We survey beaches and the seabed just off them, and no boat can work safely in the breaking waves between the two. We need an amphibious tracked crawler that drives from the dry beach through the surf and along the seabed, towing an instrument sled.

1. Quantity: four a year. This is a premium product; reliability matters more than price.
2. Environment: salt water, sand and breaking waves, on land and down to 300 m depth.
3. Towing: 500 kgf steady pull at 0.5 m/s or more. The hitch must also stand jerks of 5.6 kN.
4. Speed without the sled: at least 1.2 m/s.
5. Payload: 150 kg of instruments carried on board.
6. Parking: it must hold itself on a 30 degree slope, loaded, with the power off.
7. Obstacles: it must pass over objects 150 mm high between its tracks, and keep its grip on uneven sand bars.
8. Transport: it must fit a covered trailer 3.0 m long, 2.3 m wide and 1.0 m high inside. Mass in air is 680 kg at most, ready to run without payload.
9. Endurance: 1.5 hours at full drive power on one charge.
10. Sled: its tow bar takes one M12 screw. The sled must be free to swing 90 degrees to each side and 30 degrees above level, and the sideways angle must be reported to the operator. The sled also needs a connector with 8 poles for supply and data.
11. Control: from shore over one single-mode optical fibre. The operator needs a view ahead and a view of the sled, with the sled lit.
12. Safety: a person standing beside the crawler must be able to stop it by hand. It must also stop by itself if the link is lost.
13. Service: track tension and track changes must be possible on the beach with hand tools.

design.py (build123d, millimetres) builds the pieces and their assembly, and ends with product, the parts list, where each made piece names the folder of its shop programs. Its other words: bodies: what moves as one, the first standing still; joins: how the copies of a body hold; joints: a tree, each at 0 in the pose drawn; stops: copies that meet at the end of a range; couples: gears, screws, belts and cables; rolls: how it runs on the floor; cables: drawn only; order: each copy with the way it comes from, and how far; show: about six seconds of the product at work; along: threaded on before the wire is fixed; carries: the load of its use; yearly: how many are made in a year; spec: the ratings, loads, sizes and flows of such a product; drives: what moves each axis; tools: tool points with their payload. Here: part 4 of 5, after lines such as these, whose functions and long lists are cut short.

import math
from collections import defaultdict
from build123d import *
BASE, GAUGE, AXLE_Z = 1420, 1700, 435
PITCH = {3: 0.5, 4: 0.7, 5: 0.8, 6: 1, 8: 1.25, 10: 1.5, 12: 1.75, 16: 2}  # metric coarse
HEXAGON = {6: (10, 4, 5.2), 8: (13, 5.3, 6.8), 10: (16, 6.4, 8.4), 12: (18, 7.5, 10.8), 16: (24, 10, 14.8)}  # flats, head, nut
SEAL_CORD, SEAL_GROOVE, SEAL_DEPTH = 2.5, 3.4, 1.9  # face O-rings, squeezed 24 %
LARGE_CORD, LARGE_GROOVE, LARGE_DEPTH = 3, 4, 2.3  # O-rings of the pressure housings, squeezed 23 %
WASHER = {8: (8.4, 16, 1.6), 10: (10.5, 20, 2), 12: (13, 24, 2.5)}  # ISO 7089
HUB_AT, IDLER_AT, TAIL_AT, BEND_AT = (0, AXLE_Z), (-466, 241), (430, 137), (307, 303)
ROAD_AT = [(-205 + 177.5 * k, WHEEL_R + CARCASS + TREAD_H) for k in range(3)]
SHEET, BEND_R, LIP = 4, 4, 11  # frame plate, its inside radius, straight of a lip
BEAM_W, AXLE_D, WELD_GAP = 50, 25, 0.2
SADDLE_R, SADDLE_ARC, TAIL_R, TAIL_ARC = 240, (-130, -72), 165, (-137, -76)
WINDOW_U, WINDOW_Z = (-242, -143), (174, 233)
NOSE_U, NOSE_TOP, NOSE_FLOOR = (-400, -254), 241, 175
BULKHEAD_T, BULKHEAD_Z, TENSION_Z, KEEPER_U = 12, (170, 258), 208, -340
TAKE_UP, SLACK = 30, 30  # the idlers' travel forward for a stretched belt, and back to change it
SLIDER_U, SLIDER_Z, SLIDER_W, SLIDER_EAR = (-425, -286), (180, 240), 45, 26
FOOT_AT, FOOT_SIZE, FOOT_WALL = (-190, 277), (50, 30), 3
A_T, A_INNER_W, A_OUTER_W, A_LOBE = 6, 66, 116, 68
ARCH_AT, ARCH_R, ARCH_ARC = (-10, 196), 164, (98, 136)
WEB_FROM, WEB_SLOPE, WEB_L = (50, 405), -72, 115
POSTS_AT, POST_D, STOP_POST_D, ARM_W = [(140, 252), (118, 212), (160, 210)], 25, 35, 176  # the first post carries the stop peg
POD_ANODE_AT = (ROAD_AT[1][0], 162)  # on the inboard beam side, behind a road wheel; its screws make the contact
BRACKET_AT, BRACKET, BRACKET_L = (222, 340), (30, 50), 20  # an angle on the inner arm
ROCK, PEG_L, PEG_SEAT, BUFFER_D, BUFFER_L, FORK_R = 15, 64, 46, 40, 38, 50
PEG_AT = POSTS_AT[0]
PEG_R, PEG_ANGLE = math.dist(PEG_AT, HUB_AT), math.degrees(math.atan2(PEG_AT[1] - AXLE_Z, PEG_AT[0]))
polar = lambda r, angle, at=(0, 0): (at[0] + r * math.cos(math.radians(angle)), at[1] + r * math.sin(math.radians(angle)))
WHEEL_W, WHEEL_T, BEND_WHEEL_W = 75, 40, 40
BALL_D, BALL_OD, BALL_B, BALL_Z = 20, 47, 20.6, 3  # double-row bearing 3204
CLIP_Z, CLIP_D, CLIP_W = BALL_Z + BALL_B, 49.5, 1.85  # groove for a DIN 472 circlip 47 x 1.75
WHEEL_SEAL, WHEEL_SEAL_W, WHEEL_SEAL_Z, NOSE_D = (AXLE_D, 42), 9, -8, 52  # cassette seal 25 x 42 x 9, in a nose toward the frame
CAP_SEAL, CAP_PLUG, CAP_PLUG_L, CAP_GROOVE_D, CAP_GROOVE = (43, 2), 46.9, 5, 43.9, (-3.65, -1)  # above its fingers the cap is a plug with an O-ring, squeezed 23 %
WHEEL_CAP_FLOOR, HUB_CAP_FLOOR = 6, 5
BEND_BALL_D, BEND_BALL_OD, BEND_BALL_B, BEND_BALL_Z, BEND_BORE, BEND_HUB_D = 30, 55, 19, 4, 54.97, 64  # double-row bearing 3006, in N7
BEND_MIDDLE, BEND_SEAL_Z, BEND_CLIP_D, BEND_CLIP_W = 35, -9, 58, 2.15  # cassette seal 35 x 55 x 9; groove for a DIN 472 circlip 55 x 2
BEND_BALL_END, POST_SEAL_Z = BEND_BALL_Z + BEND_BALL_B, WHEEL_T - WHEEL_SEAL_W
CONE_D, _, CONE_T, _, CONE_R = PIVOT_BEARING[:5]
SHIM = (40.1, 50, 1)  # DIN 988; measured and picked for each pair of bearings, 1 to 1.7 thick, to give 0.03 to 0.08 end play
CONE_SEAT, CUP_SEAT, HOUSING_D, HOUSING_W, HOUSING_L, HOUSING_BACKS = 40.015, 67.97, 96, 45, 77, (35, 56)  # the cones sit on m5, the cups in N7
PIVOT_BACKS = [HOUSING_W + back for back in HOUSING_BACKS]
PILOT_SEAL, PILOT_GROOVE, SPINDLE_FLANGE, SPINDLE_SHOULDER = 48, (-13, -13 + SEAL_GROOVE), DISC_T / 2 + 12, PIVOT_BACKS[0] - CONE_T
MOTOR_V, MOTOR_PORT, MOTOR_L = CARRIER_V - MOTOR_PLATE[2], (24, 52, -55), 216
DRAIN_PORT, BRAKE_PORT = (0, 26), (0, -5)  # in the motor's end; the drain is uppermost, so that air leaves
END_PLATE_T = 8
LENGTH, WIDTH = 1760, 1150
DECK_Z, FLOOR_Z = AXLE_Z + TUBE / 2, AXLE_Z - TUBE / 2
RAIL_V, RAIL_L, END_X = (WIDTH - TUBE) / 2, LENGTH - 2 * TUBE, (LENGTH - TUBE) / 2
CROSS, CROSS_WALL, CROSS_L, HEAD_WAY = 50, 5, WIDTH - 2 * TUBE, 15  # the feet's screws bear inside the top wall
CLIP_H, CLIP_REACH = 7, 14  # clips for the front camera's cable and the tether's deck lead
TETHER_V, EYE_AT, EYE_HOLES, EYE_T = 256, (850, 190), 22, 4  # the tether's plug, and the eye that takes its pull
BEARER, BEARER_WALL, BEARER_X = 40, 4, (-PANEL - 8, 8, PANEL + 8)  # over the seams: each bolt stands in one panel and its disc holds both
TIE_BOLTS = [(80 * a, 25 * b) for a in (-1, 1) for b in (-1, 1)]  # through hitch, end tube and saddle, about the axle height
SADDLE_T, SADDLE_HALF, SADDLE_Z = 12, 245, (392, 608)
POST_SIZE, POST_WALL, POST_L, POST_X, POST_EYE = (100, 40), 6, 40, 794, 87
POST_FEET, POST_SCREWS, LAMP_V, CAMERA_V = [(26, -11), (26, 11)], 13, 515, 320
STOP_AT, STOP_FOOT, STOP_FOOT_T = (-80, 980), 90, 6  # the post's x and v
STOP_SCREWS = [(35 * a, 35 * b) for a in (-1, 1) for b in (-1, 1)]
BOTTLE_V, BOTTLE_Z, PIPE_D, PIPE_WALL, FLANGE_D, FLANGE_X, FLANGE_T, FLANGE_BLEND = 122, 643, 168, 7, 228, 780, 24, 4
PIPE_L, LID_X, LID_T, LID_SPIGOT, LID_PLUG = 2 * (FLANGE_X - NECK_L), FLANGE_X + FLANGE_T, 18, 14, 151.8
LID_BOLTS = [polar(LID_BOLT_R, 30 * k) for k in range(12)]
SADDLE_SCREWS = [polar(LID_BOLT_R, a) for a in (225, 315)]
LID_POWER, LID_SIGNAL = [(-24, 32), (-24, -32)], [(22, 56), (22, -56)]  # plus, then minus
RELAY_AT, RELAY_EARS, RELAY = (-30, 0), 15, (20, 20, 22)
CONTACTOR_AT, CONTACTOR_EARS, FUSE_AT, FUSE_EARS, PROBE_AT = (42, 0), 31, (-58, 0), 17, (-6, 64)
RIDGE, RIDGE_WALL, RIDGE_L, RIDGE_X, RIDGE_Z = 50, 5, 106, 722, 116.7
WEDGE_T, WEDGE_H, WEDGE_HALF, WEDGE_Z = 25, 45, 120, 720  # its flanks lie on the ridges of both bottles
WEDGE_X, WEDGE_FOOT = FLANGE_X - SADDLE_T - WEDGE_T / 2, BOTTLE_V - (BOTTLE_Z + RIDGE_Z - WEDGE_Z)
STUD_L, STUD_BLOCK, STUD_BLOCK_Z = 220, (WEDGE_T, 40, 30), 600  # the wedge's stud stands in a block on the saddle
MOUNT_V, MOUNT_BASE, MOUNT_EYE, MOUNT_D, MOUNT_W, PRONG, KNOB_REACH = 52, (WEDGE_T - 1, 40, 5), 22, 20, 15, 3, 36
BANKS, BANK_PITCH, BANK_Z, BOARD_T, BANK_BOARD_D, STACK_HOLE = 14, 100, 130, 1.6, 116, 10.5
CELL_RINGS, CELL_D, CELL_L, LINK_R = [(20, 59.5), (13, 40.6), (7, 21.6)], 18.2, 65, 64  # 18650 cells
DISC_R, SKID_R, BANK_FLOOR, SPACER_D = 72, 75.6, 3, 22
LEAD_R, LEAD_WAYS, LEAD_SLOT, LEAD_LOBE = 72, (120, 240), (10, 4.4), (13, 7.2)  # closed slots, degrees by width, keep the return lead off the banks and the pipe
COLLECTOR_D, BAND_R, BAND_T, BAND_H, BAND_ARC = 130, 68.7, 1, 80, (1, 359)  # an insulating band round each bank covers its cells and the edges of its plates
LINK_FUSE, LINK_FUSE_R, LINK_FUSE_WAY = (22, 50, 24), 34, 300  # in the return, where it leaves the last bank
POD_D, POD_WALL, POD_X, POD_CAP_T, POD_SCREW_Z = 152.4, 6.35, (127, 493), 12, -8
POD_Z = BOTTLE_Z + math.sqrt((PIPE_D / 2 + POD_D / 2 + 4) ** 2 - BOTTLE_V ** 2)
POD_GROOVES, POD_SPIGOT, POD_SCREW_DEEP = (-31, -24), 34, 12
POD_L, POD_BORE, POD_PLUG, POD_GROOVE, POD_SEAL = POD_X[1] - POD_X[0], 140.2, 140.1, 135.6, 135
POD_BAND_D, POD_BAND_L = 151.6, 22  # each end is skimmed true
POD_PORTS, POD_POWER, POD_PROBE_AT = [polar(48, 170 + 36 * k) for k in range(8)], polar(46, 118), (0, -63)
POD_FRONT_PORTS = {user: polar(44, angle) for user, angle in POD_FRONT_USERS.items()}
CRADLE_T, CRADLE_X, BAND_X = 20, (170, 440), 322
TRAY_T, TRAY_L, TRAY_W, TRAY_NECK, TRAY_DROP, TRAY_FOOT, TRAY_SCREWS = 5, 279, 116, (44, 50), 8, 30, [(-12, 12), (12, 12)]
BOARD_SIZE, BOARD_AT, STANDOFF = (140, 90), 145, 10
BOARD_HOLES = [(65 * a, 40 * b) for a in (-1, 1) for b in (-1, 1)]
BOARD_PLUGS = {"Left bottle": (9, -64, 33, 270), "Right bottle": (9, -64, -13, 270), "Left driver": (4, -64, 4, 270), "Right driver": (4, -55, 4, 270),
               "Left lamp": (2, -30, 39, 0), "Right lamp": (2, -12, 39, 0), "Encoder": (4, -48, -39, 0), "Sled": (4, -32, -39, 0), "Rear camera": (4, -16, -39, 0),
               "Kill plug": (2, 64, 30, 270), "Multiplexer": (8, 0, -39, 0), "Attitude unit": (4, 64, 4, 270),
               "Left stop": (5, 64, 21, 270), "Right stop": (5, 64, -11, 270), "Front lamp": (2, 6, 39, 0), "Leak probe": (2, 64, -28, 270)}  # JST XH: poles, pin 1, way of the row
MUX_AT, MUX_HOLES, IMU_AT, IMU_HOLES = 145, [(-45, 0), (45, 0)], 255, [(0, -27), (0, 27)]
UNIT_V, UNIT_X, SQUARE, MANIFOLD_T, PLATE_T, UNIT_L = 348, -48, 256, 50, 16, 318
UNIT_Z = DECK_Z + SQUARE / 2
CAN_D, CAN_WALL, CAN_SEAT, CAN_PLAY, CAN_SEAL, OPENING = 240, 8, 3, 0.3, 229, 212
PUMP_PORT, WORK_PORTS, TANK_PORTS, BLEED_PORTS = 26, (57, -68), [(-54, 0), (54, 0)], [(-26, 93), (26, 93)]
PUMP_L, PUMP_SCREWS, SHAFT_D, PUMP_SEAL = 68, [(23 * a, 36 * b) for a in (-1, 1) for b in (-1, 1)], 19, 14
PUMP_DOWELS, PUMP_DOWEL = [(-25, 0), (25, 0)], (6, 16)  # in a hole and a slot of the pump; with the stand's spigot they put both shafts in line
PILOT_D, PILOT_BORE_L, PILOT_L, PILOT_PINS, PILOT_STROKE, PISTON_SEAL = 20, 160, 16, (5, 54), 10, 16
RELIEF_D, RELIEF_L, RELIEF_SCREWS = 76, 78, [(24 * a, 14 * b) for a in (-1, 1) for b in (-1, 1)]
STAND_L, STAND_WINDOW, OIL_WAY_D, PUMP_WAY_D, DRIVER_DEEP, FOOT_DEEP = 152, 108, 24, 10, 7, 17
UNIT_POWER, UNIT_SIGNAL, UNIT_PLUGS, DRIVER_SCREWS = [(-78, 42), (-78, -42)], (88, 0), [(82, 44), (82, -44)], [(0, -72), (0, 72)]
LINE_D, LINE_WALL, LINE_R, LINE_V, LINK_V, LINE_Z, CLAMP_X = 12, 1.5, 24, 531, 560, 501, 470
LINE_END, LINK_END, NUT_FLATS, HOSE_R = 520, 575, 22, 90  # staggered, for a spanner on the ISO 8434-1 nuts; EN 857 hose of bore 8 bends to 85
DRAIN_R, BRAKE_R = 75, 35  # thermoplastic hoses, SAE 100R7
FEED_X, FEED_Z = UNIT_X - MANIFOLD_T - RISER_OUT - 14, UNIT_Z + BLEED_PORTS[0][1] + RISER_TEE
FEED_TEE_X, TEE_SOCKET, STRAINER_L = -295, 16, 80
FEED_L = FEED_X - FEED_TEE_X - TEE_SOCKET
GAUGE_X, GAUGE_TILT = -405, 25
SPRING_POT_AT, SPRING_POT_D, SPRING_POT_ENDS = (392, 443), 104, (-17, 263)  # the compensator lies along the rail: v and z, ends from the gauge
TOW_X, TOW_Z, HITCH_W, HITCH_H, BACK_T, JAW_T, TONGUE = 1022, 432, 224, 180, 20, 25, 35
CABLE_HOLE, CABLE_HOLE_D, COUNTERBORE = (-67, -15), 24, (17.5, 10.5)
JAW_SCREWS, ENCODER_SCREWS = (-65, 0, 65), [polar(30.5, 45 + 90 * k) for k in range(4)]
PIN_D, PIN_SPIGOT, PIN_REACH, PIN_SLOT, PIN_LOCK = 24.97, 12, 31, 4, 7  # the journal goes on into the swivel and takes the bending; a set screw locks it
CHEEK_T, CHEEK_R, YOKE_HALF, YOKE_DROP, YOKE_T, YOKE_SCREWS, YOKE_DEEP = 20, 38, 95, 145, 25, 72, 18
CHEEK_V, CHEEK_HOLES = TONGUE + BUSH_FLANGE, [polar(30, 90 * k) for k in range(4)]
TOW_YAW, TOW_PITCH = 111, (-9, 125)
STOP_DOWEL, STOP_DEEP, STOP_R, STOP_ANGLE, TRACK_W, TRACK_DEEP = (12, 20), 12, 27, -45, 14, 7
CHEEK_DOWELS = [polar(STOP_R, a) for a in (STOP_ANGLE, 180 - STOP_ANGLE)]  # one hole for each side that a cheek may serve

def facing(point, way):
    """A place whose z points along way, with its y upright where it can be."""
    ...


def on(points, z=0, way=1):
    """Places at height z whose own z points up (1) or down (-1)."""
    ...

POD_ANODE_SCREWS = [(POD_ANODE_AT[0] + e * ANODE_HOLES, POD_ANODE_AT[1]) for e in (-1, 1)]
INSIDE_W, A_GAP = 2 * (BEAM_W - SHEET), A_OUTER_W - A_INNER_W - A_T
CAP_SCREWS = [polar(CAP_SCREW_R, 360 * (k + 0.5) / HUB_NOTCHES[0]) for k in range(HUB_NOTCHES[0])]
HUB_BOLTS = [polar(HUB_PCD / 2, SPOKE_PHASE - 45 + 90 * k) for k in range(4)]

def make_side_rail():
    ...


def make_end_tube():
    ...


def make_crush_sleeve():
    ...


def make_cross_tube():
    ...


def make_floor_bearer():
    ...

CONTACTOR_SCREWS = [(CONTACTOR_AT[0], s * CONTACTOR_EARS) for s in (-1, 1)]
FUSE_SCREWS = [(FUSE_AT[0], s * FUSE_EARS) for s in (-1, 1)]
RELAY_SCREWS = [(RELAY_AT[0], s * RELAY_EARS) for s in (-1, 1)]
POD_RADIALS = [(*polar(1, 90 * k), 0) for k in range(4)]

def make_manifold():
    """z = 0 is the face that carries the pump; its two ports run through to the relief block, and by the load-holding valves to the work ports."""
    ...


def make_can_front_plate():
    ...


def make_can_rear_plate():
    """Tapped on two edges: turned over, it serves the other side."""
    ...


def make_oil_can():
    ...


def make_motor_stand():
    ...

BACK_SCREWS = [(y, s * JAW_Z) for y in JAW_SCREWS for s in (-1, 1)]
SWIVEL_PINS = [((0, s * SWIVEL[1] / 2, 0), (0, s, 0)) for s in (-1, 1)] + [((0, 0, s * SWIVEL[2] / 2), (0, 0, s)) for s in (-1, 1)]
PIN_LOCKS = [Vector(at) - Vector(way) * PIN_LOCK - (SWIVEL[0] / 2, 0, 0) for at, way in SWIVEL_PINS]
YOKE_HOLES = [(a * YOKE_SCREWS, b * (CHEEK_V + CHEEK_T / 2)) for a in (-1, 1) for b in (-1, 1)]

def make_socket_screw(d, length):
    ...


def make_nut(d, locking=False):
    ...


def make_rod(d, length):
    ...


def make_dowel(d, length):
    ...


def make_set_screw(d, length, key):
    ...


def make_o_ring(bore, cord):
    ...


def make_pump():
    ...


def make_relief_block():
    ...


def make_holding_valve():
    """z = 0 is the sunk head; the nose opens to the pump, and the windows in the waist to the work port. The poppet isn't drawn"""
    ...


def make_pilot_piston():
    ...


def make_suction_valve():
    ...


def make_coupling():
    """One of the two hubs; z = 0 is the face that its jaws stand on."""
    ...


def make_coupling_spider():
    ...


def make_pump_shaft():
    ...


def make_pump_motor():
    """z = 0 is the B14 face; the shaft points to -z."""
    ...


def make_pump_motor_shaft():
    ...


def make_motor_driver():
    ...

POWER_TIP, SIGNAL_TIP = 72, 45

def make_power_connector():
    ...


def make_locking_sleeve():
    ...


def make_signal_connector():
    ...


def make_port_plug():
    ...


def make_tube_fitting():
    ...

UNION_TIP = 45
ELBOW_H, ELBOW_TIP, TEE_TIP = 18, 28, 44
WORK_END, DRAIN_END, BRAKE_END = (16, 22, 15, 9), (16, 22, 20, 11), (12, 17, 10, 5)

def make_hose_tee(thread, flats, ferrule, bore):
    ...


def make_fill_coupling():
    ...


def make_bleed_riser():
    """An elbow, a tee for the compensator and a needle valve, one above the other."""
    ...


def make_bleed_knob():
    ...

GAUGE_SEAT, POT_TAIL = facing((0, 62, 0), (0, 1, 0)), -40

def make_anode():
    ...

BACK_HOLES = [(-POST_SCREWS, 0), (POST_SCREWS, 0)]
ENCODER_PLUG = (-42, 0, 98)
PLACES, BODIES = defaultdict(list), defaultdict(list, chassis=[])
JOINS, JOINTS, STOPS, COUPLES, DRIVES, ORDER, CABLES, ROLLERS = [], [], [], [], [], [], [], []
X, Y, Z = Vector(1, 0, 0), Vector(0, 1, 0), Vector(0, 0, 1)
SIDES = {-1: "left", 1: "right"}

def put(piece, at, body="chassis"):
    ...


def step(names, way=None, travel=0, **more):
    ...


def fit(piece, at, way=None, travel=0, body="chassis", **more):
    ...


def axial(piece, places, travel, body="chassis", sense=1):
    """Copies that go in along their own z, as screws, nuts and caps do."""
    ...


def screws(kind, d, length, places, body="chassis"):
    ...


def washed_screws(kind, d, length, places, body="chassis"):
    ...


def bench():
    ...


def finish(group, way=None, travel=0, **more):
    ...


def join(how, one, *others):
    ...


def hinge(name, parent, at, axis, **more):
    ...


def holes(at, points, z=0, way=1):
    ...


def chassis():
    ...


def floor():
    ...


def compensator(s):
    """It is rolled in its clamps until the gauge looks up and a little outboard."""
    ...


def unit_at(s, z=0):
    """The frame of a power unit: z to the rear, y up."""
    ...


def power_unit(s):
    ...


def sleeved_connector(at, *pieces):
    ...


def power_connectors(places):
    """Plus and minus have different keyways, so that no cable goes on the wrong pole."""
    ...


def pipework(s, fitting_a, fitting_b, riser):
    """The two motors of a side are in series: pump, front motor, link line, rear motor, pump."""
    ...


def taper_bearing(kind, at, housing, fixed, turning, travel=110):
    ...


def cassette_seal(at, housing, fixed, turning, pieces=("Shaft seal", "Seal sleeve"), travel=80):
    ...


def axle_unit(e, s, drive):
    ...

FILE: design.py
def track_pod(e, s):
    name = f"{'front' if e < 0 else 'rear'} {SIDES[s]}"
    drive, pod, slider, screw = (f"{name} {part}" for part in ("sprocket", "pod", "tensioner", "tension screw"))
    buffers = axle_unit(e, s, drive)
    point = lambda at, w=0: Vector(e * BASE / 2 + at[0], s * (GAUGE / 2 + w), at[1])
    out = lambda at, w=0, way=1: facing(point(at, w), Y * s * way)  # z outward, or inward
    flat = lambda w0, w1: Plane(point((0, 0), w0 if s < 0 else w1), X, -Y).location  # a plate drawn in (u, z)
    strap = lambda at, arc, w=0: Plane(point(at, w), X, -Y).location * Rot(0, 0, arc[0])
    upright = lambda u, z: facing(point((u, z)), X)
    outward = Y * s

    bench()
    sprocket = fit("Sprocket", out(HUB_AT), body=drive)
    spindle = fit("Spindle", out(HUB_AT), outward, 30, drive)
    axial("Pilot seal", [out(HUB_AT, sum(PILOT_GROOVE) / 2)], 12, drive, -1)  # keeps the sea out of the hub; goes on once the pilot is through the sprocket
    finish(f"{name} sprocket with its spindle", outward, 30)
    screws("Hex bolt", 12, 40, holes(out(HUB_AT), HUB_BOLTS, SPINDLE_FLANGE), drive)

    bench()
    inner = fit("Beam side", flat(-BEAM_W, SHEET - BEAM_W), body=pod)
    ties = [fit("Bulkhead", upright(NOSE_U[1], BULKHEAD_Z[0]), outward, 20, pod),
            *[fit("Nose plate", Pos(point((NOSE_U[0], z))), outward, 100, pod) for z in (NOSE_FLOOR, NOSE_TOP)],
            fit("Saddle strap", strap(HUB_AT, SADDLE_ARC), outward, 100, pod), fit("Tail strap", strap(BEND_AT, TAIL_ARC), outward, 100, pod)]
    outer = fit("Beam side", flat(BEAM_W - SHEET, BEAM_W), outward, 20, pod)
    axles = step([put("Wheel axle", out(at), pod) for at in (*ROAD_AT, TAIL_AT)], outward, 170)
    posts = step([put("Stop post" if at is PEG_AT else "Arm post", out(at), pod) for at in POSTS_AT], outward, 240)
    foot = fit("Foot tube", out(FOOT_AT, -BEAM_W), Z, 40, pod)
    for side in (inner, outer):
        join("weld", side, *ties, *axles, *posts, foot)
    bench()
    inner_a = fit("Inner A plate", flat(A_INNER_W, A_INNER_W + A_T), body=pod)
    ribs = [fit("Pivot housing", out(HUB_AT, HOUSING_W), outward, 40, pod),
            fit("Arch strap", strap(ARCH_AT, ARCH_ARC, A_OUTER_W - A_GAP / 2), outward, 60, pod),
            fit("Leg web", Pos(point(WEB_FROM, A_OUTER_W - A_GAP / 2)) * Rot(0, -WEB_SLOPE, 0), outward, 60, pod)]
    outer_a = fit("Outer A plate", flat(A_OUTER_W, A_OUTER_W + A_T), outward, 20, pod)
    finish(f"{name} A-frame", outward, 140)  # welded and then bored on its own, before its feet are welded to the beam
    for plate in (inner_a, outer_a):
        join("weld", plate, *ribs, *posts, foot)
    bench()
    channel = fit("Slider", Pos(point((0, 0))), body=slider)
    thrust = fit("Thrust plate", upright(SLIDER_U[1] - BULKHEAD_T, SLIDER_Z[0] + 2), X, 20, slider)
    idler_axle = fit("Wheel axle", out(IDLER_AT), outward, 170, slider)
    join("weld", channel, thrust, idler_axle)
    finish(f"{name} slider", -X, 140)
    keeper = Pos(point((KEEPER_U, NOSE_TOP + SHEET)))
    join("weld", *axial("Nut M10", [keeper], 20, pod), ties[2])
    stop = screws("Hex bolt", 10, 20, [keeper * Pos(0, 0, HEXAGON[10][2])], pod)[0]
    bench()
    pusher = fit("Hex bolt M12x100", upright(SLIDER_U[1] + 100, TENSION_Z), body=screw)
    lock = fit("Nut M12", upright(WINDOW_U[0], TENSION_Z), -X, 55, screw)
    finish(f"{name} screw", path=[[46, 0, 0], [0, 0, -50], [60, 0, 0], [0, 0, -130]])
    axial("Anode", [out(POD_ANODE_AT, -BEAM_W, -1)], 30, pod)
    screws("Socket screw", 6, 12, [out(at, -BEAM_W - 6, -1) for at in POD_ANODE_SCREWS], pod)
    cone = taper_bearing("Taper", out(HUB_AT, PIVOT_BACKS[0], -1), ribs[0], pod, drive)
    sleeve = cassette_seal(out(HUB_AT, HOUSING_W), ribs[0], pod, drive)

    def runs(body, carrier, middle, tyre, crossed):
        hinge(body, carrier, middle.position, Y)
        COUPLES.append({"follows": body, "drive": drive, "between": [tyre, sprocket], "belt": belt, "crossed": crossed})

    def tyred(core, at, body):
        rim = fit(core, at, body=body)
        tyre = fit("Idler tyre" if core == "Idler" else "Wheel tyre", at, outward, WHEEL_T + 5, body)
        join("overmould", tyre, rim)  # vulcanised at 150 C on the bare core; its rim is blasted and coated with bonding primer and cover cement (Chemlok 205 and 6125)
        return rim, tyre

    def mount_wheel(label, piece, at, carrier, axle, way):
        """Hub, bearing, circlip and seal go into a wheel on the bench. On its axle it is packed full of grease, so that seal and cap see no pressure."""
        body, seat = f"{name} {'outer' if way > 0 else 'inner'} {label}", lambda z: out(at, way * (WHEEL_W + z), way)
        bench()
        rim, tyre = tyred(piece, seat(0), body)
        hub = fit("Wheel hub", seat(0), -outward * way, WHEEL_T + 5, body)
        race, _ = step([put("Wheel bearing outer ring", seat(BALL_Z), body), put("Wheel bearing inner ring", seat(BALL_Z), carrier)], outward * way, WHEEL_T)
        join("press", hub, rim, race)
        join("snap", fit("Circlip", seat(CLIP_Z + 0.05), outward * way, 20, body), hub)
        join("press", cassette_seal(seat(WHEEL_SEAL_Z), hub, body, carrier, ("Wheel seal", "Wheel seal sleeve"), 15), axle)
        finish(f"{body} on the bench", outward * way, 50)
        fit("Wheel bolt", seat(CLIP_Z), outward * way, 45, carrier)
        bench()
        join("snap", fit("Wheel cap", seat(WHEEL_T), body=body), hub)
        fit("Wheel cap seal", seat(WHEEL_T + sum(CAP_GROOVE) / 2), -outward * way, 20, body)
        finish(f"{body} cap", outward * way, 20)
        runs(body, carrier, seat(BALL_Z + BALL_B / 2), tyre, False)

    def mount_bend_wheel(axle, middle, way):
        """It has a seal on each side; the outer one goes in last, over the sleeve's circlip and the grease."""
        body, seat = f"{name} {'outer' if way > 0 else 'inner'} back-bend wheel", lambda z, turn=1: out(BEND_AT, way * (BEND_WHEEL_W + z), way * turn)
        bench()
        rim, tyre = tyred("Bend wheel", seat(0), body)
        hub = fit("Bend hub", seat(0), -outward * way, WHEEL_T + 5, body)
        race, _ = step([put("Bend bearing outer ring", seat(BEND_BALL_Z), body), put("Bend bearing inner ring", seat(BEND_BALL_Z), pod)], -outward * way, WHEEL_T)
        join("press", hub, rim, race)
        join("snap", fit("Bend circlip", seat(BEND_BALL_Z - 0.05, -1), -outward * way, 20, body), hub)
        inner = cassette_seal(seat(BEND_SEAL_Z), hub, body, pod, ("Bend seal", "Bend seal sleeve"), 15)
        finish(f"{body} on the bench", outward * way, ARM_W)
        join("snap", fit("Bend sleeve circlip", seat(BEND_BALL_END + 0.05), outward * way, ARM_W, pod), middle)
        join("press", middle, inner)
        join("press", axle, cassette_seal(seat(WHEEL_T, -1), hub, body, pod, ("Wheel seal", "Wheel seal sleeve"), ARM_W))
        runs(body, pod, seat(BEND_BALL_Z + BEND_BALL_B / 2), tyre, True)

    belt = put("Track belt", Plane(point((0, 0)), X, -Y).location, pod)
    labels = [*[f"road wheel {k + 1}" for k in range(len(ROAD_AT))], "tail wheel"]
    for way in (1, -1):
        mount_wheel("idler", "Idler", IDLER_AT, slider, idler_axle, way)
        for label, at, axle in zip(labels, (*ROAD_AT, TAIL_AT), axles):
            mount_wheel(label, "Road wheel", at, pod, axle, way)
    finish(f"{name} frame", outward, 320)
    axial("Pivot spacer", [out(HUB_AT, PIVOT_BACKS[0])], 50, drive)
    axial("Bearing shim", [out(HUB_AT, PIVOT_BACKS[1] - SHIM[2])], 30, drive)
    join("press", spindle, sleeve, cone, taper_bearing("Taper", out(HUB_AT, PIVOT_BACKS[1]), ribs[0], pod, drive))
    axial("End plate", [out(HUB_AT, PIVOT_BACKS[1] + CONE_T)], 20, drive)
    screws("Hex bolt", 16, 30, [out(HUB_AT, PIVOT_BACKS[1] + CONE_T + END_PLATE_T)], drive)
    cap = out(HUB_AT, HOUSING_W + HOUSING_L)
    axial("Axle seal", [cap * Pos(0, 0, SEAL_DEPTH / 2)], 30, pod)
    axial("Hub cap", [cap], 30, pod)  # housing and cap are packed full of grease, so that the seal sees no pressure
    screws("Socket screw", 5, 12, holes(cap, CAP_SCREWS, HUB_CAP_FLOOR), pod)
    step([belt], in_place="wound")  # an endless belt, slid on from the side while the slider is back and the arms are off

    bench()
    inner_arm = fit(f"Inner arm {SIDES[s]}", Plane(point((0, 0), -ARM_W), X, -Y).location, body=pod)
    join("weld", inner_arm, fit("Arm bracket", Pos(BRACKET_AT[0], 0, BRACKET_AT[1]) * flat(-ARM_W - SHEET - BRACKET_L, -ARM_W - SHEET), -outward, 20, pod))
    finish(f"{name} inner arm", (polar(1, PEG_ANGLE)[0], 0, polar(1, PEG_ANGLE)[1]), 260)
    fit(f"Outer arm {SIDES[s]}", Plane(point((0, 0), ARM_W), X, -Y).location, outward, 30, pod)
    for way, posts_at in ((1, POSTS_AT), (-1, POSTS_AT[1:])):
        washed_screws("Hex bolt", 10, 25, [out(at, way * (ARM_W + SHEET), way) for at in posts_at], pod)
    peg = axial("Stop peg", [out(PEG_AT, -ARM_W - SHEET, -1)], 90, pod)[0]
    axial("Socket screw M16x70", [out(PEG_AT, -ARM_W - SHEET - PEG_SEAT, -1)], 120, pod)
    bench()
    axle = fit("Bend axle", out(BEND_AT), body=pod)
    middle = fit("Bend sleeve", out(BEND_AT), outward, 250, pod)
    join("glue", axle, middle)  # retaining compound
    for way in (1, -1):
        mount_bend_wheel(axle, middle, way)
    finish(f"{name} back-bend wheels", (2, 0, 1), 200)
    for way in (1, -1):
        washed_screws("Hex bolt", 12, 25, [out(BEND_AT, way * (ARM_W + SHEET), way)], pod)

    # The screw pushes the slider and the belt holds it there. The belt is drawn new and taut; once it has stretched, the lock nut is run back
    # and the screw goes in by the take-up as well
    turns = 360 * SLACK / PITCH[12]
    hinge(pod, "chassis", point(HUB_AT, HOUSING_W + HOUSING_L / 2), Y, range=[-ROCK, ROCK], holds_by="load")  # it follows the ground
    JOINTS.append({"name": screw, "type": "screw", "on": pod, "moves": screw, "at": list(point((WINDOW_U[0], TENSION_Z))), "axis": list(X),
                   "pitch": PITCH[12], "range": [0, turns + 360 * (BULKHEAD_T + 2) / PITCH[12]], "comes_out": True, "holds_by": [lock, ties[0]]})
    JOINTS.append({"name": slider, "type": "slide", "on": pod, "moves": slider, "at": list(point((KEEPER_U, TENSION_Z))), "axis": list(X),
                   "range": [-TAKE_UP, SLACK], "after": {screw: turns}, "holds_by": [pusher, thrust]})
    STOPS.extend({"joint": pod, "at": at, "between": [peg, buffer]} for at, buffer in zip((ROCK, -ROCK), buffers))
    STOPS.extend({"joint": slider, "at": at, "between": [channel, stop]} for at in (-TAKE_UP, SLACK))
    ROLLERS.append([drive, sprocket])


def lid_at(s):
    """The frame of a bottle's rear lid: z to the rear, the power connectors outboard."""
    return facing((LID_X, s * BOTTLE_V, BOTTLE_Z), X) * Rot(0, 0, 90 + 90 * s)


def bank_at(s, k):
    return lid_at(s) * Pos(0, 0, -BANK_Z - k * BANK_PITCH) * Rot(180, 0, 0)


def close_lid(at, piece):
    lid = fit(piece, at)
    axial("Lid face seal", holes(at, [(0, 0)], LARGE_DEPTH / 2, -1), 30)
    step([put("Lid bore seal", at * Pos(0, 0, -8))], -Plane(at).z_dir, 20)
    return lid


def battery_bottle(s):
    bench()
    pipe = fit("Battery pipe", facing((0, s * BOTTLE_V, BOTTLE_Z), X))
    for e in (-1, 1):
        join("weld", pipe, *axial("Bottle flange", [facing((e * FLANGE_X, s * BOTTLE_V, BOTTLE_Z), X * e)], 20))  # TIG, pressure-tight; the root is dressed too
    join("weld", pipe, *step([put("Ridge angle", Pos(e * RIDGE_X, s * BOTTLE_V, BOTTLE_Z + RIDGE_Z) * Rot(0, 0, 90 + 90 * s) * Rot(-135, 0, 0))
                              for e in (-1, 1)], Z, 30))
    bench()
    at = lid_at(s)
    lid = close_lid(at, "Rear lid")
    power_connectors(holes(at, LID_POWER, LID_T))
    axial("Signal connector", holes(at, [LID_SIGNAL[s > 0]], LID_T), 20)
    axial("Port plug", holes(at, [LID_SIGNAL[s < 0]], LID_T), 20)  # vent and vacuum port
    for piece, spot, ears in (("Contactor", CONTACTOR_AT, CONTACTOR_SCREWS), ("Fuse", FUSE_AT, FUSE_SCREWS)):
        axial(piece, holes(at, [spot], -LID_SPIGOT, -1), 20)
        screws("Socket screw", 5, 16, holes(at, ears, -LID_SPIGOT - 5, -1))
    axial("Tap relay", holes(at, [RELAY_AT], -LID_SPIGOT, -1), 20)
    screws("Socket screw", 3, 8, holes(at, RELAY_SCREWS, -LID_SPIGOT - 3, -1))
    join("glue", *axial("Leak probe", holes(at, [(PROBE_AT[0], s * PROBE_AT[1])], -LID_SPIGOT, -1), 15), lid)  # at the bottom of the bottle
    axial("Stack rod", [at * Pos(0, 0, 3)], 30, sense=-1)
    reach = lambda k: (BANKS - k) * BANK_PITCH + 40
    axial("Nut M10", [at * Pos(0, 0, -BANK_Z)], reach(0), sense=-1)
    for k in range(BANKS):
        disc = axial("Bank disc", [bank_at(s, k)], reach(k))[0]
        axial("Bank spacer", [bank_at(s, k) * Pos(0, 0, BANK_FLOOR)], reach(k))
        cells = axial("Cell bank", [bank_at(s, k) * Pos(0, 0, BANK_FLOOR)], reach(k))
        join("glue", disc, *cells, *axial("Bank band", [bank_at(s, k) * Pos(0, 0, BANK_FLOOR + BAND_H / 2)], reach(k)))  # bedded in silicone
        axial("Bank board", [bank_at(s, k + 1) * Rot(180, 0, 0)], reach(k + 1), sense=-1)
    disc = axial("Bank disc", [bank_at(s, BANKS)], 30)[0]  # covers the last board and carries the stack's far end
    axial("Flange nut", [bank_at(s, BANKS) * Pos(0, 0, BANK_FLOOR)], 30)
    join("glue", *axial("Link fuse", [bank_at(s, BANKS) * Rot(0, 0, -LINK_FUSE_WAY) * Pos(LINK_FUSE_R, 0, BANK_FLOOR)], 30), disc)
    finish(f"{SIDES[s]} battery stack", X, 1600)
    washed_screws("Socket screw", 8, 40, holes(at, LID_BOLTS, LID_T))
    bench()
    at = facing((-LID_X, s * BOTTLE_V, BOTTLE_Z), -X)
    close_lid(at, "Front lid")
    axial("Relief valve", holes(at, [(0, 0)], LID_T), 20)
    finish(f"{SIDES[s]} front lid", -X, 30)
    washed_screws("Socket screw", 8, 40, holes(at, LID_BOLTS, LID_T))
    finish(f"{SIDES[s]} battery bottle", Z, 300)
    for e in (-1, 1):
        seats = holes(facing((e * (FLANGE_X - SADDLE_T), s * BOTTLE_V, BOTTLE_Z), -X * e), SADDLE_SCREWS)
        step([put("Socket screw M8x30", at) for at in seats], path=[[-e * 40, 0, 0], [0, 0, -35], [0, s * 200, 0], [0, 0, 250]])
    return pipe


def saddles_and_hitch():
    for e in (-1, 1):
        bench()
        saddle = fit("Saddle", facing((e * FLANGE_X, 0, 0), -X * e))
        join("weld", saddle, fit("Stud block", Pos(e * WEDGE_X, 0, STUD_BLOCK_Z), -X * e, 20))  # TIG
        finish(f"{'front' if e < 0 else 'rear'} saddle", Z, 120)
    bench()
    back = facing((LENGTH / 2, 0, TOW_Z), X)
    fit("Hitch back", back)
    jaws = []
    for way in (1, -1):
        at = facing((TOW_X, 0, TOW_Z + way * (HITCH_H / 2 - JAW_T)), Z * way)
        jaws.append(fit("Hitch jaw", at, X, 30))
        join("press", *axial("Hitch bush", [at * Rot(180, 0, 0)], 30), jaws[-1])
    screws("Socket screw", 10, 30, holes(back, BACK_SCREWS, COUNTERBORE[1], -1))
    finish("hitch bracket", X, 40)
    for e, start, length in ((1, LENGTH / 2 + BACK_T, 150), (-1, LENGTH / 2, 130)):
        screws("Hex bolt", 12, length, holes(facing((e * start, 0, AXLE_Z), X * e), TIE_BOLTS))
        axial("Lock nut M12", holes(facing((e * (FLANGE_X - SADDLE_T), 0, AXLE_Z), -X * e), TIE_BOLTS), 24)
    centre = Pos(TOW_X, 0, TOW_Z)
    swivel = fit("Swivel", centre, X, 80, "tow yaw")
    for pin in SWIVEL_PINS[2:]:
        axial("Trunnion pin", [centre * facing(*pin)], 70, "tow yaw")
    top = Pos(TOW_X, 0, TOW_Z + HITCH_H / 2)
    step([put("Encoder", top), put("Encoder shaft", top, "tow yaw")], Z, 30)
    for x, y in ENCODER_SCREWS:
        fit("Socket screw M4x12", top * Pos(x, y, 6), path=[[0, 0, 16], [0, math.copysign(30, y), 0], [0, 0, 110]])
    bench()
    base = centre * Pos(0, 0, -YOKE_DROP - YOKE_T)
    foot = fit("Yoke base", base, body="tow pitch")
    cheeks, dowels = [], []
    for s in SIDES:
        at = facing((TOW_X, s * CHEEK_V, TOW_Z), Y * s)
        cheeks.append(fit("Yoke cheek", at, Z, 20, "tow pitch"))
        dowels += axial("Dowel 12x20", holes(at, [CHEEK_DOWELS[s > 0]], STOP_DEEP, -1), 16, "tow pitch")
        join("press", cheeks[-1], dowels[-1], *axial("Hitch bush", [at * Rot(180, 0, 0)], 30, "tow pitch"))
    screws("Socket screw", 8, 40, holes(base, YOKE_HOLES, 0, -1), "tow pitch")
    axial("Socket screw M12x70", holes(base, [(0, 0)], -46, -1), 30, "tow pitch")  # waits for the tow bar
    finish("yoke", X, 150)
    for pin in SWIVEL_PINS[:2]:
        axial("Trunnion pin", [centre * facing(*pin)], 70, "tow yaw")
    step([put("Set screw M6x12", centre * facing((-PIN_D / 2 - 12, at.Y, at.Z), -X), "tow yaw") for at in PIN_LOCKS], path=[[-40, 0, 0], [0, 200, 0]])
    hinge("tow yaw", "chassis", centre.position, Z, range=[-TOW_YAW, TOW_YAW], after={"tow pitch": 90}, holds_by="load")
    hinge("tow pitch", "tow yaw", centre.position, -Y, range=list(TOW_PITCH), holds_by="load")
    STOPS.extend({"joint": "tow yaw", "at": s * TOW_YAW, "between": [cheek, jaws[0]]} for s, cheek in zip(SIDES, cheeks))
    STOPS.append({"joint": "tow pitch", "at": TOW_PITCH[0], "between": [cheeks[0], jaws[1]]})
    STOPS.append({"joint": "tow pitch", "at": TOW_PITCH[1], "between": [dowels[0], swivel]})


POD_REAR, POD_FRONT = facing((POD_X[1], 0, POD_Z), X), facing((POD_X[0], 0, POD_Z), -X)
TRAY_AT = Pos(POD_X[1] - POD_SPIGOT, 0, POD_Z - TRAY_DROP) * Rot(0, 0, 180)
BOARD_Z = TRAY_T + STANDOFF


def electronics(pipes):
    cradles = step([put("Cradle", facing((x, 0, 0), X)) for x in CRADLE_X], Z, 120)
    bench()
    shell = fit("Electronics tube", facing((sum(POD_X) / 2, 0, POD_Z), X))
    for at, piece in ((POD_REAR, "Electronics rear cap"), (POD_FRONT, "Electronics front cap")):
        bench()
        cap = fit(piece, at)
        for z in POD_GROOVES[::-1]:
            step([put("Electronics seal", at * Pos(0, 0, z + 2))], -Plane(at).z_dir, 30)
        if at is POD_FRONT:
            fittings = {"kill plug": "Kill plug", "tether": "Fibre connector", "vent": "Port plug"}  # the vent is also the vacuum port
            for user, port in POD_FRONT_PORTS.items():
                axial(fittings.get(user, "Signal connector"), holes(at, [port], POD_CAP_T), 20)
        else:
            axial("Signal connector", holes(at, POD_PORTS, POD_CAP_T), 20)
            sleeved_connector(*holes(at, [POD_POWER], POD_CAP_T), "Payload connector", "Payload sleeve")
            join("glue", *axial("Leak probe", holes(at, [POD_PROBE_AT], -POD_SPIGOT, -1), 15), cap)
            tray = fit("Tray", TRAY_AT, -X, 20)
            screws("Socket screw", 5, 16, holes(at, TRAY_SCREWS, -POD_SPIGOT - TRAY_T, -1))
            axial("Multiplexer", holes(TRAY_AT, [(MUX_AT, 0)], 0, -1), 20)
            screws("Socket screw", 4, 12, holes(TRAY_AT * Pos(MUX_AT, 0, TRAY_T), MUX_HOLES))
            axial("Attitude unit", holes(TRAY_AT, [(IMU_AT, 0)], TRAY_T), 20)
            screws("Socket screw", 3, 8, holes(TRAY_AT * Pos(IMU_AT, 0, TRAY_T + 4), IMU_HOLES))
            axial("Standoff", holes(TRAY_AT * Pos(BOARD_AT, 0, TRAY_T), BOARD_HOLES), 15)
            axial("Control board", [TRAY_AT * Pos(BOARD_AT, 0, BOARD_Z)], 30)
            screws("Socket screw", 3, 6, holes(TRAY_AT * Pos(BOARD_AT, 0, BOARD_Z + BOARD_T), BOARD_HOLES))
            join("glue", *axial("Tray rest", [TRAY_AT * facing((TRAY_L, 0, TRAY_DROP), X)], 20), tray)
        axial("Cap anode", holes(at, [(0, 0)], POD_CAP_T), 20)  # on rubber cradles the bottle needs its own
        screws("Socket screw", 6, 12, holes(at, [(0, 0)], POD_CAP_T + 4))
        finish(piece.lower(), Plane(at).z_dir, 340 if at is POD_REAR else 50)
        for way in POD_RADIALS:
            screws("Button screw", 5, 16, [at * facing(Vector(way) * (POD_BAND_D / 2) + (0, 0, POD_SCREW_Z), way)])
    finish("electronics bottle", Z, 100)
    for cradle in cradles:
        join("glue", cradle, shell)
    join("clamp", fit("Band clamp", facing((BAND_X, 0, 0), X), in_place="wound"), shell, *pipes)


def deck_fittings():
    spots, top = [(e * WEDGE_X, 0) for e in (-1, 1)], WEDGE_Z + WEDGE_H
    axial("Wedge stud", on(spots, STUD_BLOCK_Z - STUD_BLOCK[2] + STUD_L), 40)
    wedges = step([put("Wedge", facing((x - WEDGE_T / 2, 0, WEDGE_Z), X)) for x, _ in spots], Z, 90)
    axial("Washer M12", on(spots, top), 30)
    axial("Lock nut M12", on(spots, top + WASHER[12][2]), 30)
    foot = Pos(-WEDGE_X, -MOUNT_V, top)
    knuckle = [foot * facing((0, s * MOUNT_W / 2, MOUNT_EYE), Y * s) for s in (1, -1)]
    mount, *_ = step([put("Camera mount", foot), put("Thumb screw", knuckle[0]), put("Cap nut", knuckle[1])], Z, 20)
    join("glue", mount, wedges[0])
    for s in SIDES:
        seat = facing((STOP_AT[0], s * WIDTH / 2, AXLE_Z), Y * s)
        bench()
        plate = fit("Stop arm foot", seat)
        join("weld", plate, *axial("Stop arm", [seat * Pos(0, 0, STOP_FOOT_T)], 20))  # TIG
        finish(f"{SIDES[s]} stop arm", Y * s, 60)
        screws("Socket screw", 6, 12, holes(seat, STOP_SCREWS, STOP_FOOT_T))
    posts = [(Pos(e * POST_X, y, DECK_Z) * Rot(0, 0, 90 - 90 * e), pieces) for e, y, pieces in (
        (1, -LAMP_V, ("Lamp", "Lamp LED")), (1, LAMP_V, ("Lamp", "Lamp LED")), (-1, -LAMP_V, ("Lamp", "Lamp LED")),
        (1, -CAMERA_V, ("Camera", "Camera bezel")), (-1, -CAMERA_V, ("Camera", "Camera bezel")))]
    posts += [(Pos(STOP_AT[0], s * STOP_AT[1], AXLE_Z + CROSS / 2) * Rot(0, 0, 90 * s), ("Stop button", "Stop knob")) for s in SIDES]
    for at, pieces in posts:
        fit("Lamp post", at, Z, 20)
        screws("Socket screw", 6, 12, holes(at, POST_FEET, POST_WALL))
        eye = at * facing((POST_WALL, 0, POST_EYE), X)
        step([put(piece, eye) for piece in pieces], Plane(eye).z_dir, 20)
        screws("Socket screw", 5, 12, holes(eye, BACK_HOLES, -POST_WALL, -1))
    fit("Sled plug", SLED_PLUG, (0.2, -1, 0), 140)
    fit("Tether eye", Pos(*EYE_AT, DECK_Z), X, 60)
    screws("Socket screw", 6, 12, on([(EYE_AT[0], EYE_AT[1] + s * EYE_HOLES) for s in SIDES], DECK_Z + EYE_T))
    fit("Tether plug", TETHER_PLUG, X, 100)


SLED_PLUG = facing((940, CABLE_HOLE[1], 422), (-0.55, 0, -1))
TETHER_PLUG = facing((END_X - 20, TETHER_V, DECK_Z + 11), X)
chassis()
for s in SIDES:
    compensator(s)
ports = {s: power_unit(s) for s in SIDES}
floor()
for s in SIDES:
    for e in (-1, 1):
        track_pod(e, s)
    pipework(s, *ports[s])
saddles_and_hitch()
electronics([battery_bottle(s) for s in SIDES])
deck_fittings()


# ================================================================ cables and hoses
BLACK_RUBBER, RED_WIRE, BLUE_WIRE, GREY_WIRE = "black rubber", "red plastic", "blue plastic", "grey plastic"
BEND_FACTOR = 3.4  # bend radius over diameter
UNDER_DECK = (FLOOR_Z + BEARER + DECK_Z - CROSS) / 2  # over the bearers and under the cross tubes


def cable(d, finish, *corners, at=Pos(), radius=0):
    """It runs straight between the corners and is bent round each."""
    points = [(at * Pos(corner)).position for corner in corners]
    ways = [(b - a).normalized() for a, b in zip(points, points[1:])]
    through = [(points[0], ways[0])]
    for corner, a, b in zip(points[1:], ways, ways[1:]):
        setback = (radius or BEND_FACTOR * d) * math.tan(math.radians(a.get_angle(b)) / 2)
        through += [(corner - a * setback, a), (corner + b * setback, b)]
    through.append((points[-1], ways[-1]))
    CABLES.append({"d": d, "finish": finish, "through": [["chassis", [round(c, 2) for c in p], [round(c, 4) for c in way]] for p, way in through]})

def outside_cables():
    lid_face, can_face, tip = LID_X + LID_T, UNIT_X + UNIT_L, POD_X[1] + POD_CAP_T + SIGNAL_TIP
    rear = [(y, POD_Z + z) for y, z in POD_PORTS]
    front = {user: (-y, POD_Z + z) for user, (y, z) in POD_FRONT_PORTS.items()}
    eye, lane = DECK_Z + POST_EYE, 540
    for s, pack, unit, lamp in ((-1, rear[0], rear[2], rear[1]), (1, rear[6], rear[3], rear[4])):
        # On each side the lid and the can's plate are turned half round to each other, so plus meets plus when upper goes to lower.
        for (lv, lz), (uv, uz), loop, v, z, rise in zip(LID_POWER, UNIT_POWER[::-1], (968, 950), (284, 260), (503, 522), (490, 540)):
            start, end = (s * (BOTTLE_V - lv), BOTTLE_Z + lz), (s * (UNIT_V + uv), UNIT_Z + uz)
            cable(14, BLACK_RUBBER, (lid_face + POWER_TIP, *start), (loop, *start), (loop, s * v, z), (rise, s * v, z), (400, *end), (can_face + POWER_TIP, *end), radius=52)
        socket = (s * (BOTTLE_V - LID_SIGNAL[0][0]), BOTTLE_Z + LID_SIGNAL[0][1])
        cable(8, BLACK_RUBBER, (tip, *pack), (590, *pack), (660, s * 20, 710), (925, s * 20, 710), (925, *socket), (lid_face + SIGNAL_TIP, *socket), radius=34)
        socket = (s * (UNIT_V + UNIT_SIGNAL[0]), UNIT_Z)
        cable(8, BLACK_RUBBER, (tip, *unit), (585, *unit), (585, unit[0], lane), (585, socket[0], lane), (400, *socket), (can_face + SIGNAL_TIP, *socket))
        (v, z), socket = SPRING_POT_AT, (s * (UNIT_V + UNIT_PLUGS[1][0]), UNIT_Z + UNIT_PLUGS[1][1])
        cable(5, BLACK_RUBBER, (GAUGE_X + SPRING_POT_ENDS[1], s * v, z), (-130, s * v, z), (-108, s * v, UNDER_DECK), (345, socket[0], UNDER_DECK), (345, *socket),
              (can_face + SIGNAL_TIP, *socket))
        cable(7, BLACK_RUBBER, (tip, *lamp), (607, *lamp), (607, s * 26, 660), (607, s * 26, lane), (607, s * LAMP_V, lane), (720, s * LAMP_V, eye),
              (POST_X + POST_WALL, s * LAMP_V, eye))
    cable(7, BLACK_RUBBER, (tip, *rear[5]), (635, *rear[5]), (635, 0, 660), (635, 0, lane), (635, -CAMERA_V, lane), (730, -CAMERA_V, eye),
          (POST_X + POST_WALL, -CAMERA_V, eye))
    plug = Vector(TOW_X, 0, TOW_Z + HITCH_H / 2) + ENCODER_PLUG
    cable(7, BLACK_RUBBER, (tip, *rear[7]), (620, *rear[7]), (690, 20, 770), (850, 20, 770), (915, 12, plug.Z), plug, radius=45)
    payload, hole = (POD_POWER[0], POD_Z + POD_POWER[1]), (TOW_X + CABLE_HOLE[0], CABLE_HOLE[1])
    cable(12, BLACK_RUBBER, (tip - SIGNAL_TIP + POWER_TIP, *payload), (630, *payload), (690, -22, 773), (835, -22, 773), (*hole, 660),
          (*hole, 449.3), (SLED_PLUG * Pos(0, 0, 10)).position, radius=60)
    tip = POD_X[0] - POD_CAP_T - SIGNAL_TIP
    deck, port = DECK_Z + CLIP_H, front["front camera"]
    cable(7, "yellow rubber", (tip, *port), (30, *port), (30, -CLIP_REACH, 650), (30, -CLIP_REACH, deck), (-620, -CLIP_REACH, deck), (-620, -CAMERA_V, 510),
          (-735, -CAMERA_V, eye), (-POST_X - POST_WALL, -CAMERA_V, eye), radius=34)
    port = front["front lamp"]
    cable(7, BLACK_RUBBER, (tip, *port), (42, *port), (42, -30, 650), (42, -30, deck), (-600, -30, deck), (-600, -LAMP_V, lane), (-720, -LAMP_V, eye),
          (-POST_X - POST_WALL, -LAMP_V, eye))
    x, arm_top = STOP_AT[0], AXLE_Z + CROSS / 2
    for s in SIDES:  # over the power unit and the rail's tubes, then along the arm
        port = front[f"{SIDES[s]} stop"]
        cable(6, BLACK_RUBBER, (tip, *port), (45, *port), (x, s * 60, 752), (x, s * 500, 752), (x, s * 500, 522), (x, s * 605, 522), (x, s * 605, arm_top + 4),
              (x, s * 920, arm_top + 4), (x, s * 940, arm_top + POST_EYE), (x, s * (STOP_AT[1] + POST_WALL), arm_top + POST_EYE))
    port, plug = front["tether"], (TETHER_PLUG * Pos(0, 0, 10)).position
    cable(7, BLACK_RUBBER, (tip, *port), (25, *port), (25, CLIP_REACH, deck), (600, CLIP_REACH, deck), (700, TETHER_V, deck), (765, TETHER_V, plug.Z), plug, radius=40)


def hoses(s):
    for e in (-1, 1):
        for end, v, k in ((LINE_END, LINE_V, -1), (LINK_END, LINK_V, 1)):
            x, z = e * (BASE / 2 + k * MOTOR_PORT[0]), AXLE_Z + MOTOR_PORT[1] + ELBOW_H
            cable(14, BLACK_RUBBER, (e * (end + UNION_TIP), s * v, LINE_Z), (x, s * v, LINE_Z + 2), (x, s * (MOTOR_V + MOTOR_PORT[2] + ELBOW_TIP), z), radius=HOSE_R)
    lane, face = s * (MOTOR_V - MOTOR_L - ELBOW_H), UNIT_X - MANIFOLD_T
    motor = lambda e, port: (e * (BASE / 2 - ELBOW_TIP), lane, AXLE_Z + port[1])
    # Case drains, bore 12: 0.9 l/min of oil at 10 C lose 0.06 bar on the way, so that a cassette seal sees 0.36 bar, and 0.46 with the relief valve open.
    tee, low, over = s * (UNIT_V + TANK_PORTS[0][0]), AXLE_Z + DRAIN_PORT[1], DECK_Z + 12
    cable(19, BLACK_RUBBER, motor(-1, DRAIN_PORT), (-330, lane, low), (-215, tee, UNIT_Z), (face - TEE_TIP, tee, UNIT_Z), radius=DRAIN_R)
    cable(19, BLACK_RUBBER, motor(1, DRAIN_PORT), (480, lane, low), (320, s * 140, over), (face - ELBOW_H, s * 140, over), (face - ELBOW_H, tee, over),
          (face - ELBOW_H, tee, UNIT_Z - ELBOW_TIP), radius=DRAIN_R)
    # Brake lines, bore 5, for 210 bar.
    for e, x, end in ((-1, -260, [(-260, s * UNIT_V, UNIT_Z), (face - RELIEF_L - TEE_TIP, s * UNIT_V, UNIT_Z)]),
                      (1, face - RELIEF_L - ELBOW_H, [(face - RELIEF_L - ELBOW_H, s * UNIT_V, UNIT_Z - ELBOW_TIP)])):
        cable(9, BLACK_RUBBER, motor(e, BRAKE_PORT), (e * 560, lane, UNDER_DECK), (x, s * 250, UNDER_DECK), (x, s * UNIT_V, 530), *end, radius=BRAKE_R)
    feed, (v, z) = s * (UNIT_V + BLEED_PORTS[0][0]), SPRING_POT_AT
    cable(10, BLACK_RUBBER, (FEED_TEE_X, feed, FEED_Z - TEE_SOCKET - FEED_L - STRAINER_L), (FEED_TEE_X, feed, z), (-500, feed, z), (-500, s * v, z),
          (GAUGE_X + POT_TAIL, s * v, z))


def unit_wiring(s):
    at, lid, side = unit_at(s) * Rot(0, 0, 90 - 90 * s), UNIT_L + CAN_SEAT - PLATE_T, 35
    for (x, y), colour in zip(UNIT_POWER, (RED_WIRE, BLUE_WIRE)):
        cable(7, colour, (x, y, lid), (x, y, lid - 27), (-side, y, lid - 27), at=at)
    for d, y, colour in ((7, -50, BLACK_RUBBER), (7, -40, BLACK_RUBBER), (7, -30, BLACK_RUBBER), (4, 40, GREY_WIRE)):  # three phases, Hall sensors
        cable(d, colour, (side, y, lid - 20), (88, y, lid - 20), (88, y, STAND_L + 75), (math.sqrt(63 ** 2 - y ** 2), y, STAND_L + 75), at=at)
    cable(4, GREY_WIRE, (*UNIT_SIGNAL, lid + 1), (*UNIT_SIGNAL, lid - 18), (side, 0, lid - 18), at=at)
    x, y = UNIT_PLUGS[s > 0]
    cable(2, GREY_WIRE, (x, y, lid + 1), (x, y, lid - 8), (side, y, lid - 8), at=at)  # oil level


def bottle_wiring(s):
    at, plate, lane, inner = lid_at(s), BANK_FLOOR + CELL_L + 1, DISC_R + 2.5, -LID_SPIGOT
    (px, py), (mx, my), socket = *LID_POWER, LID_SIGNAL[s > 0]
    cable(7, RED_WIRE, (LINK_R, 0, -BANK_Z - BANK_FLOOR), (LINK_R, 0, -102), (0, 40, -102), (*FUSE_AT, -102), (*FUSE_AT, inner - 44), at=at)
    cable(7, RED_WIRE, (FUSE_AT[0] + 9, -5, -45), (-8, -20, -45), (CONTACTOR_AT[0] - 23, -12, -45), at=at)
    cable(7, RED_WIRE, (CONTACTOR_AT[0] - 23, 12, -45), (px, py, -45), (px, py, LID_T - 13), at=at)
    far = -BANK_Z - BANKS * BANK_PITCH
    poll, back = (polar(LEAD_R, way) for way in LEAD_WAYS)
    over = far - BANK_FLOOR - 18
    fuse_in, fuse_out = (polar(LINK_FUSE[1] / 2, LINK_FUSE_WAY + turn, polar(LINK_FUSE_R, LINK_FUSE_WAY)) for turn in (90, -90))
    cable(7, BLUE_WIRE, (LINK_R, 0, far + BANK_PITCH - plate), (LINK_R, 0, over), (*fuse_in, over), at=at)
    cable(4, BLUE_WIRE, (*fuse_out, over), (*back, over), (*back, -110), (mx, my, -45), (mx, my, LID_T - 13), at=at)  # the return: flat copper braid of 30 mm2 in an insulating sleeve, 16 x 4
    cable(1.5, GREY_WIRE, (-52, 3, far + BOARD_T + 4), (-64, 3, far + BOARD_T + 4), (*poll, far + 12), (*poll, -116), (-20, 0, -116), (socket[0], socket[1] + 3, -116),
          (socket[0], socket[1] + 3, LID_T - 12), at=at)  # the poll, to the far board
    cable(2, GREY_WIRE, (*socket, LID_T - 12), (*socket, -60), (CONTACTOR_AT[0], socket[1] * 0.8, -60), (CONTACTOR_AT[0], math.copysign(24, socket[1]), -60), at=at)
    plug = lambda x: [(socket[0] + x, socket[1], -34), (socket[0] + x, socket[1], LID_T - 12)]
    cable(1.5, RED_WIRE, (FUSE_AT[0] + 9, 0, -28), (RELAY_AT[0] - RELAY[0] / 2, 0, -28), at=at)  # the 5 A tap
    side = math.copysign(7, socket[1])
    cable(1.5, RED_WIRE, (RELAY_AT[0] + RELAY[0] / 2, side, -34), (-10, side, -34), (0, socket[1], -34), *plug(-3), at=at)  # the switched tap, and the relay's coil
    cable(1.5, BLUE_WIRE, (mx + 7, my, LID_T - 13), (mx + 7, my, -24), (8, my, -24), (8, socket[1], -24), (socket[0], socket[1] - 3, -24), (socket[0], socket[1] - 3, LID_T - 12), at=at)
    cable(1.5, GREY_WIRE, (PROBE_AT[0], s * PROBE_AT[1], inner - 10), (PROBE_AT[0], s * PROBE_AT[1], -34), (6, 0, -34), (8, socket[1] * 0.8, -34), *plug(3), at=at)
    for k in range(BANKS):
        bank, board = bank_at(s, k), BANK_PITCH - BOARD_T - 4
        if k < BANKS - 1:
            cable(7, RED_WIRE, (LINK_R, 0, plate), (LINK_R, 0, BANK_PITCH + BANK_FLOOR), at=bank)
        cable(2, RED_WIRE, (0, 45, plate), (0, 45, board + 4), at=bank)
        back = [(-lane, -3, board - BANK_PITCH), (-52, -3, board - BANK_PITCH)] if k else [(-lane, 3, -15), (socket[0], -socket[1], -85), (socket[0], -socket[1], -BANK_Z - 6)]
        cable(1.2, GREY_WIRE, (-52, 3, board), (-lane, 3, board), *back, at=bank)  # ribbon from board to board


def electronics_wiring():
    """In the tray's frame: x runs forward from the rear cap."""
    top, front = BOARD_Z + BOARD_T + 4, POD_L - 2 * POD_SPIGOT

    def plug(name, rise):
        """The last corner above a plug of the board, and the plug."""
        poles, x, y, way = BOARD_PLUGS[name]
        along, across = polar(1.25 * (poles - 1), way)
        return [(BOARD_AT + x + along, y + across, top + up) for up in (rise, 0)]

    users = ("Left bottle", "Left lamp", "Left driver", "Right driver", "Right lamp", "Rear camera", "Right bottle", "Encoder", "Sled")
    for k, (name, (y, z)) in enumerate(zip(users, [*POD_PORTS, POD_POWER])):
        y, z, rise = -y, z + TRAY_DROP, 18 + 1.5 * k
        side = math.copysign(34 + k, y)
        round_neck = [(26, side, -10), (44, side, top + rise)] if z < TRAY_T + 4 else [(44, y, top + rise)]
        cable(3, GREY_WIRE, (-POD_SPIGOT, y, z), (10, y, z), *round_neck, *plug(name, rise), at=TRAY_AT)
    ports = {user: (y, z + TRAY_DROP) for user, (y, z) in POD_FRONT_PORTS.items()}
    for user, d, colour in (("front camera", 3, BLACK_RUBBER), ("tether", 2, "yellow plastic")):
        y, z = ports[user]
        cable(d, colour, (front + POD_SPIGOT, y, z), (TRAY_L - 10, y, z), (245, y, -18), (225, y / 2, -16), (MUX_AT + 58, y / 2, -16), at=TRAY_AT)
    cable(3, RED_WIRE, (front + POD_SPIGOT, *ports["kill plug"]), (260, *ports["kill plug"]), (240, 0, top + 22), *plug("Kill plug", 22), at=TRAY_AT)
    for user, name in (("left stop", "Left stop"), ("right stop", "Right stop")):
        cable(2, RED_WIRE, (front + POD_SPIGOT, *ports[user]), *plug(name, ports[user][1] - top), at=TRAY_AT)
    y, z = ports["front lamp"]
    cable(2, GREY_WIRE, (front + POD_SPIGOT, y, z), (258, y, z), (236, y, top + 10), *plug("Front lamp", 10), at=TRAY_AT)
    probe = (POD_PROBE_AT[0], POD_PROBE_AT[1] + TRAY_DROP)
    cable(1.5, GREY_WIRE, (10, *probe), (215, *probe), (215, -62, -10), (215, -62, top + 8), *plug("Leak probe", 8), at=TRAY_AT)
    cable(2, GREY_WIRE, (IMU_AT - 22, 0, top), (IMU_AT - 30, 0, top), (IMU_AT - 30, 0, top + 15), *plug("Attitude unit", 15), at=TRAY_AT)
    above, socket = plug("Multiplexer", 14)
    cable(3, GREY_WIRE, socket, above, (above[0], -63.5, above[2]), (above[0], -63.5, -12), (above[0], -35, -12), at=TRAY_AT)


outside_cables()
electronics_wiring()
for s in SIDES:
    hoses(s)
    unit_wiring(s)
    bottle_wiring(s)


def copies(piece, shape):
    return [at * shape for at in PLACES[piece]]


if __name__ == "__main__":
    assembly = Compound(children=[
        *copies("Side rail", make_side_rail()),  # Side rail
        *copies("Cross tube", make_cross_tube()),  # Cross tube
        *copies("Floor bearer", make_floor_bearer()),  # Floor bearer
        *copies("End tube", make_end_tube()),  # End tube
        *copies("Crush sleeve", make_crush_sleeve()),  # Crush sleeve
        *copies("Anode", make_anode()),  # Anode
        *copies("Socket screw M6x12", make_socket_screw(6, 12)),  # Socket screw M6x12
        *copies("Manifold", make_manifold()),  # Manifold
        *copies("Pilot piston", make_pilot_piston()),  # Pilot piston
        *copies("Pilot piston seal", make_o_ring(PISTON_SEAL, SEAL_CORD)),  # Pilot piston seal
        *copies("Holding valve", make_holding_valve()),  # Holding valve
        *copies("Suction valve", make_suction_valve()),  # Suction valve
        *copies("Gallery plug", make_set_screw(12, 10, 6)),  # Gallery plug
        *copies("Pump port seal", make_o_ring(PUMP_SEAL, SEAL_CORD)),  # Pump port seal
        *copies("Dowel 6x16", make_dowel(*PUMP_DOWEL)),  # Dowel 6x16
        *copies("Pump", make_pump()),  # Pump
        *copies("Pump shaft", make_pump_shaft()),  # Pump shaft
        *copies("Socket screw M8x80", make_socket_screw(8, 80)),  # Socket screw M8x80
        *copies("Coupling", make_coupling()),  # Coupling
        *copies("Set screw M6x12", make_set_screw(6, 12, 3)),  # Set screw M6x12
        *copies("Coupling spider", make_coupling_spider()),  # Coupling spider
        *copies("Motor stand", make_motor_stand()),  # Motor stand
        *copies("Pump motor", make_pump_motor()),  # Pump motor
        *copies("Pump motor shaft", make_pump_motor_shaft()),  # Pump motor shaft
        *copies("Socket screw M6x20", make_socket_screw(6, 20)),  # Socket screw M6x20
        *copies("Can seal", make_o_ring(CAN_SEAL, LARGE_CORD)),  # Can seal
        *copies("Can front plate", make_can_front_plate()),  # Can front plate
        *copies("Tie rod", make_rod(10, UNIT_L + 36)),  # Tie rod
        *copies("Nut M10", make_nut(10)),  # Nut M10
        *copies("Oil can", make_oil_can()),  # Oil can
        *copies("Can rear plate", make_can_rear_plate()),  # Can rear plate
        *copies("Motor driver", make_motor_driver()),  # Motor driver
        *copies("Socket screw M4x10", make_socket_screw(4, 10)),  # Socket screw M4x10
        *copies("Power connector", make_power_connector()),  # Power connector
        *copies("Locking sleeve", make_locking_sleeve()),  # Locking sleeve
        *copies("Return connector", make_power_connector()),  # Return connector
        *copies("Return sleeve", make_locking_sleeve()),  # Return sleeve
        *copies("Signal connector", make_signal_connector()),  # Signal connector
        *copies("Port plug", make_port_plug()),  # Port plug
        *copies("Lock nut M10", make_nut(10, True)),  # Lock nut M10
        *copies("Tube fitting", make_tube_fitting()),  # Tube fitting
        *copies("Drain tee", make_hose_tee(*DRAIN_END)),  # Drain tee
        *copies("Brake tee", make_hose_tee(*BRAKE_END)),  # Brake tee
        *copies("Fill coupling", make_fill_coupling()),  # Fill coupling
        *copies("Bleed riser", make_bleed_riser()),  # Bleed riser
        *copies("Bleed knob", make_bleed_knob()),  # Bleed knob
        *copies("Relief block", make_relief_block()),  # Relief block
        *copies("Socket screw M6x90", make_socket_screw(6, 90)),  # Socket screw M6x90
        *copies("Socket screw M8x20", make_socket_screw(8, 20)),  # Socket screw M8x20
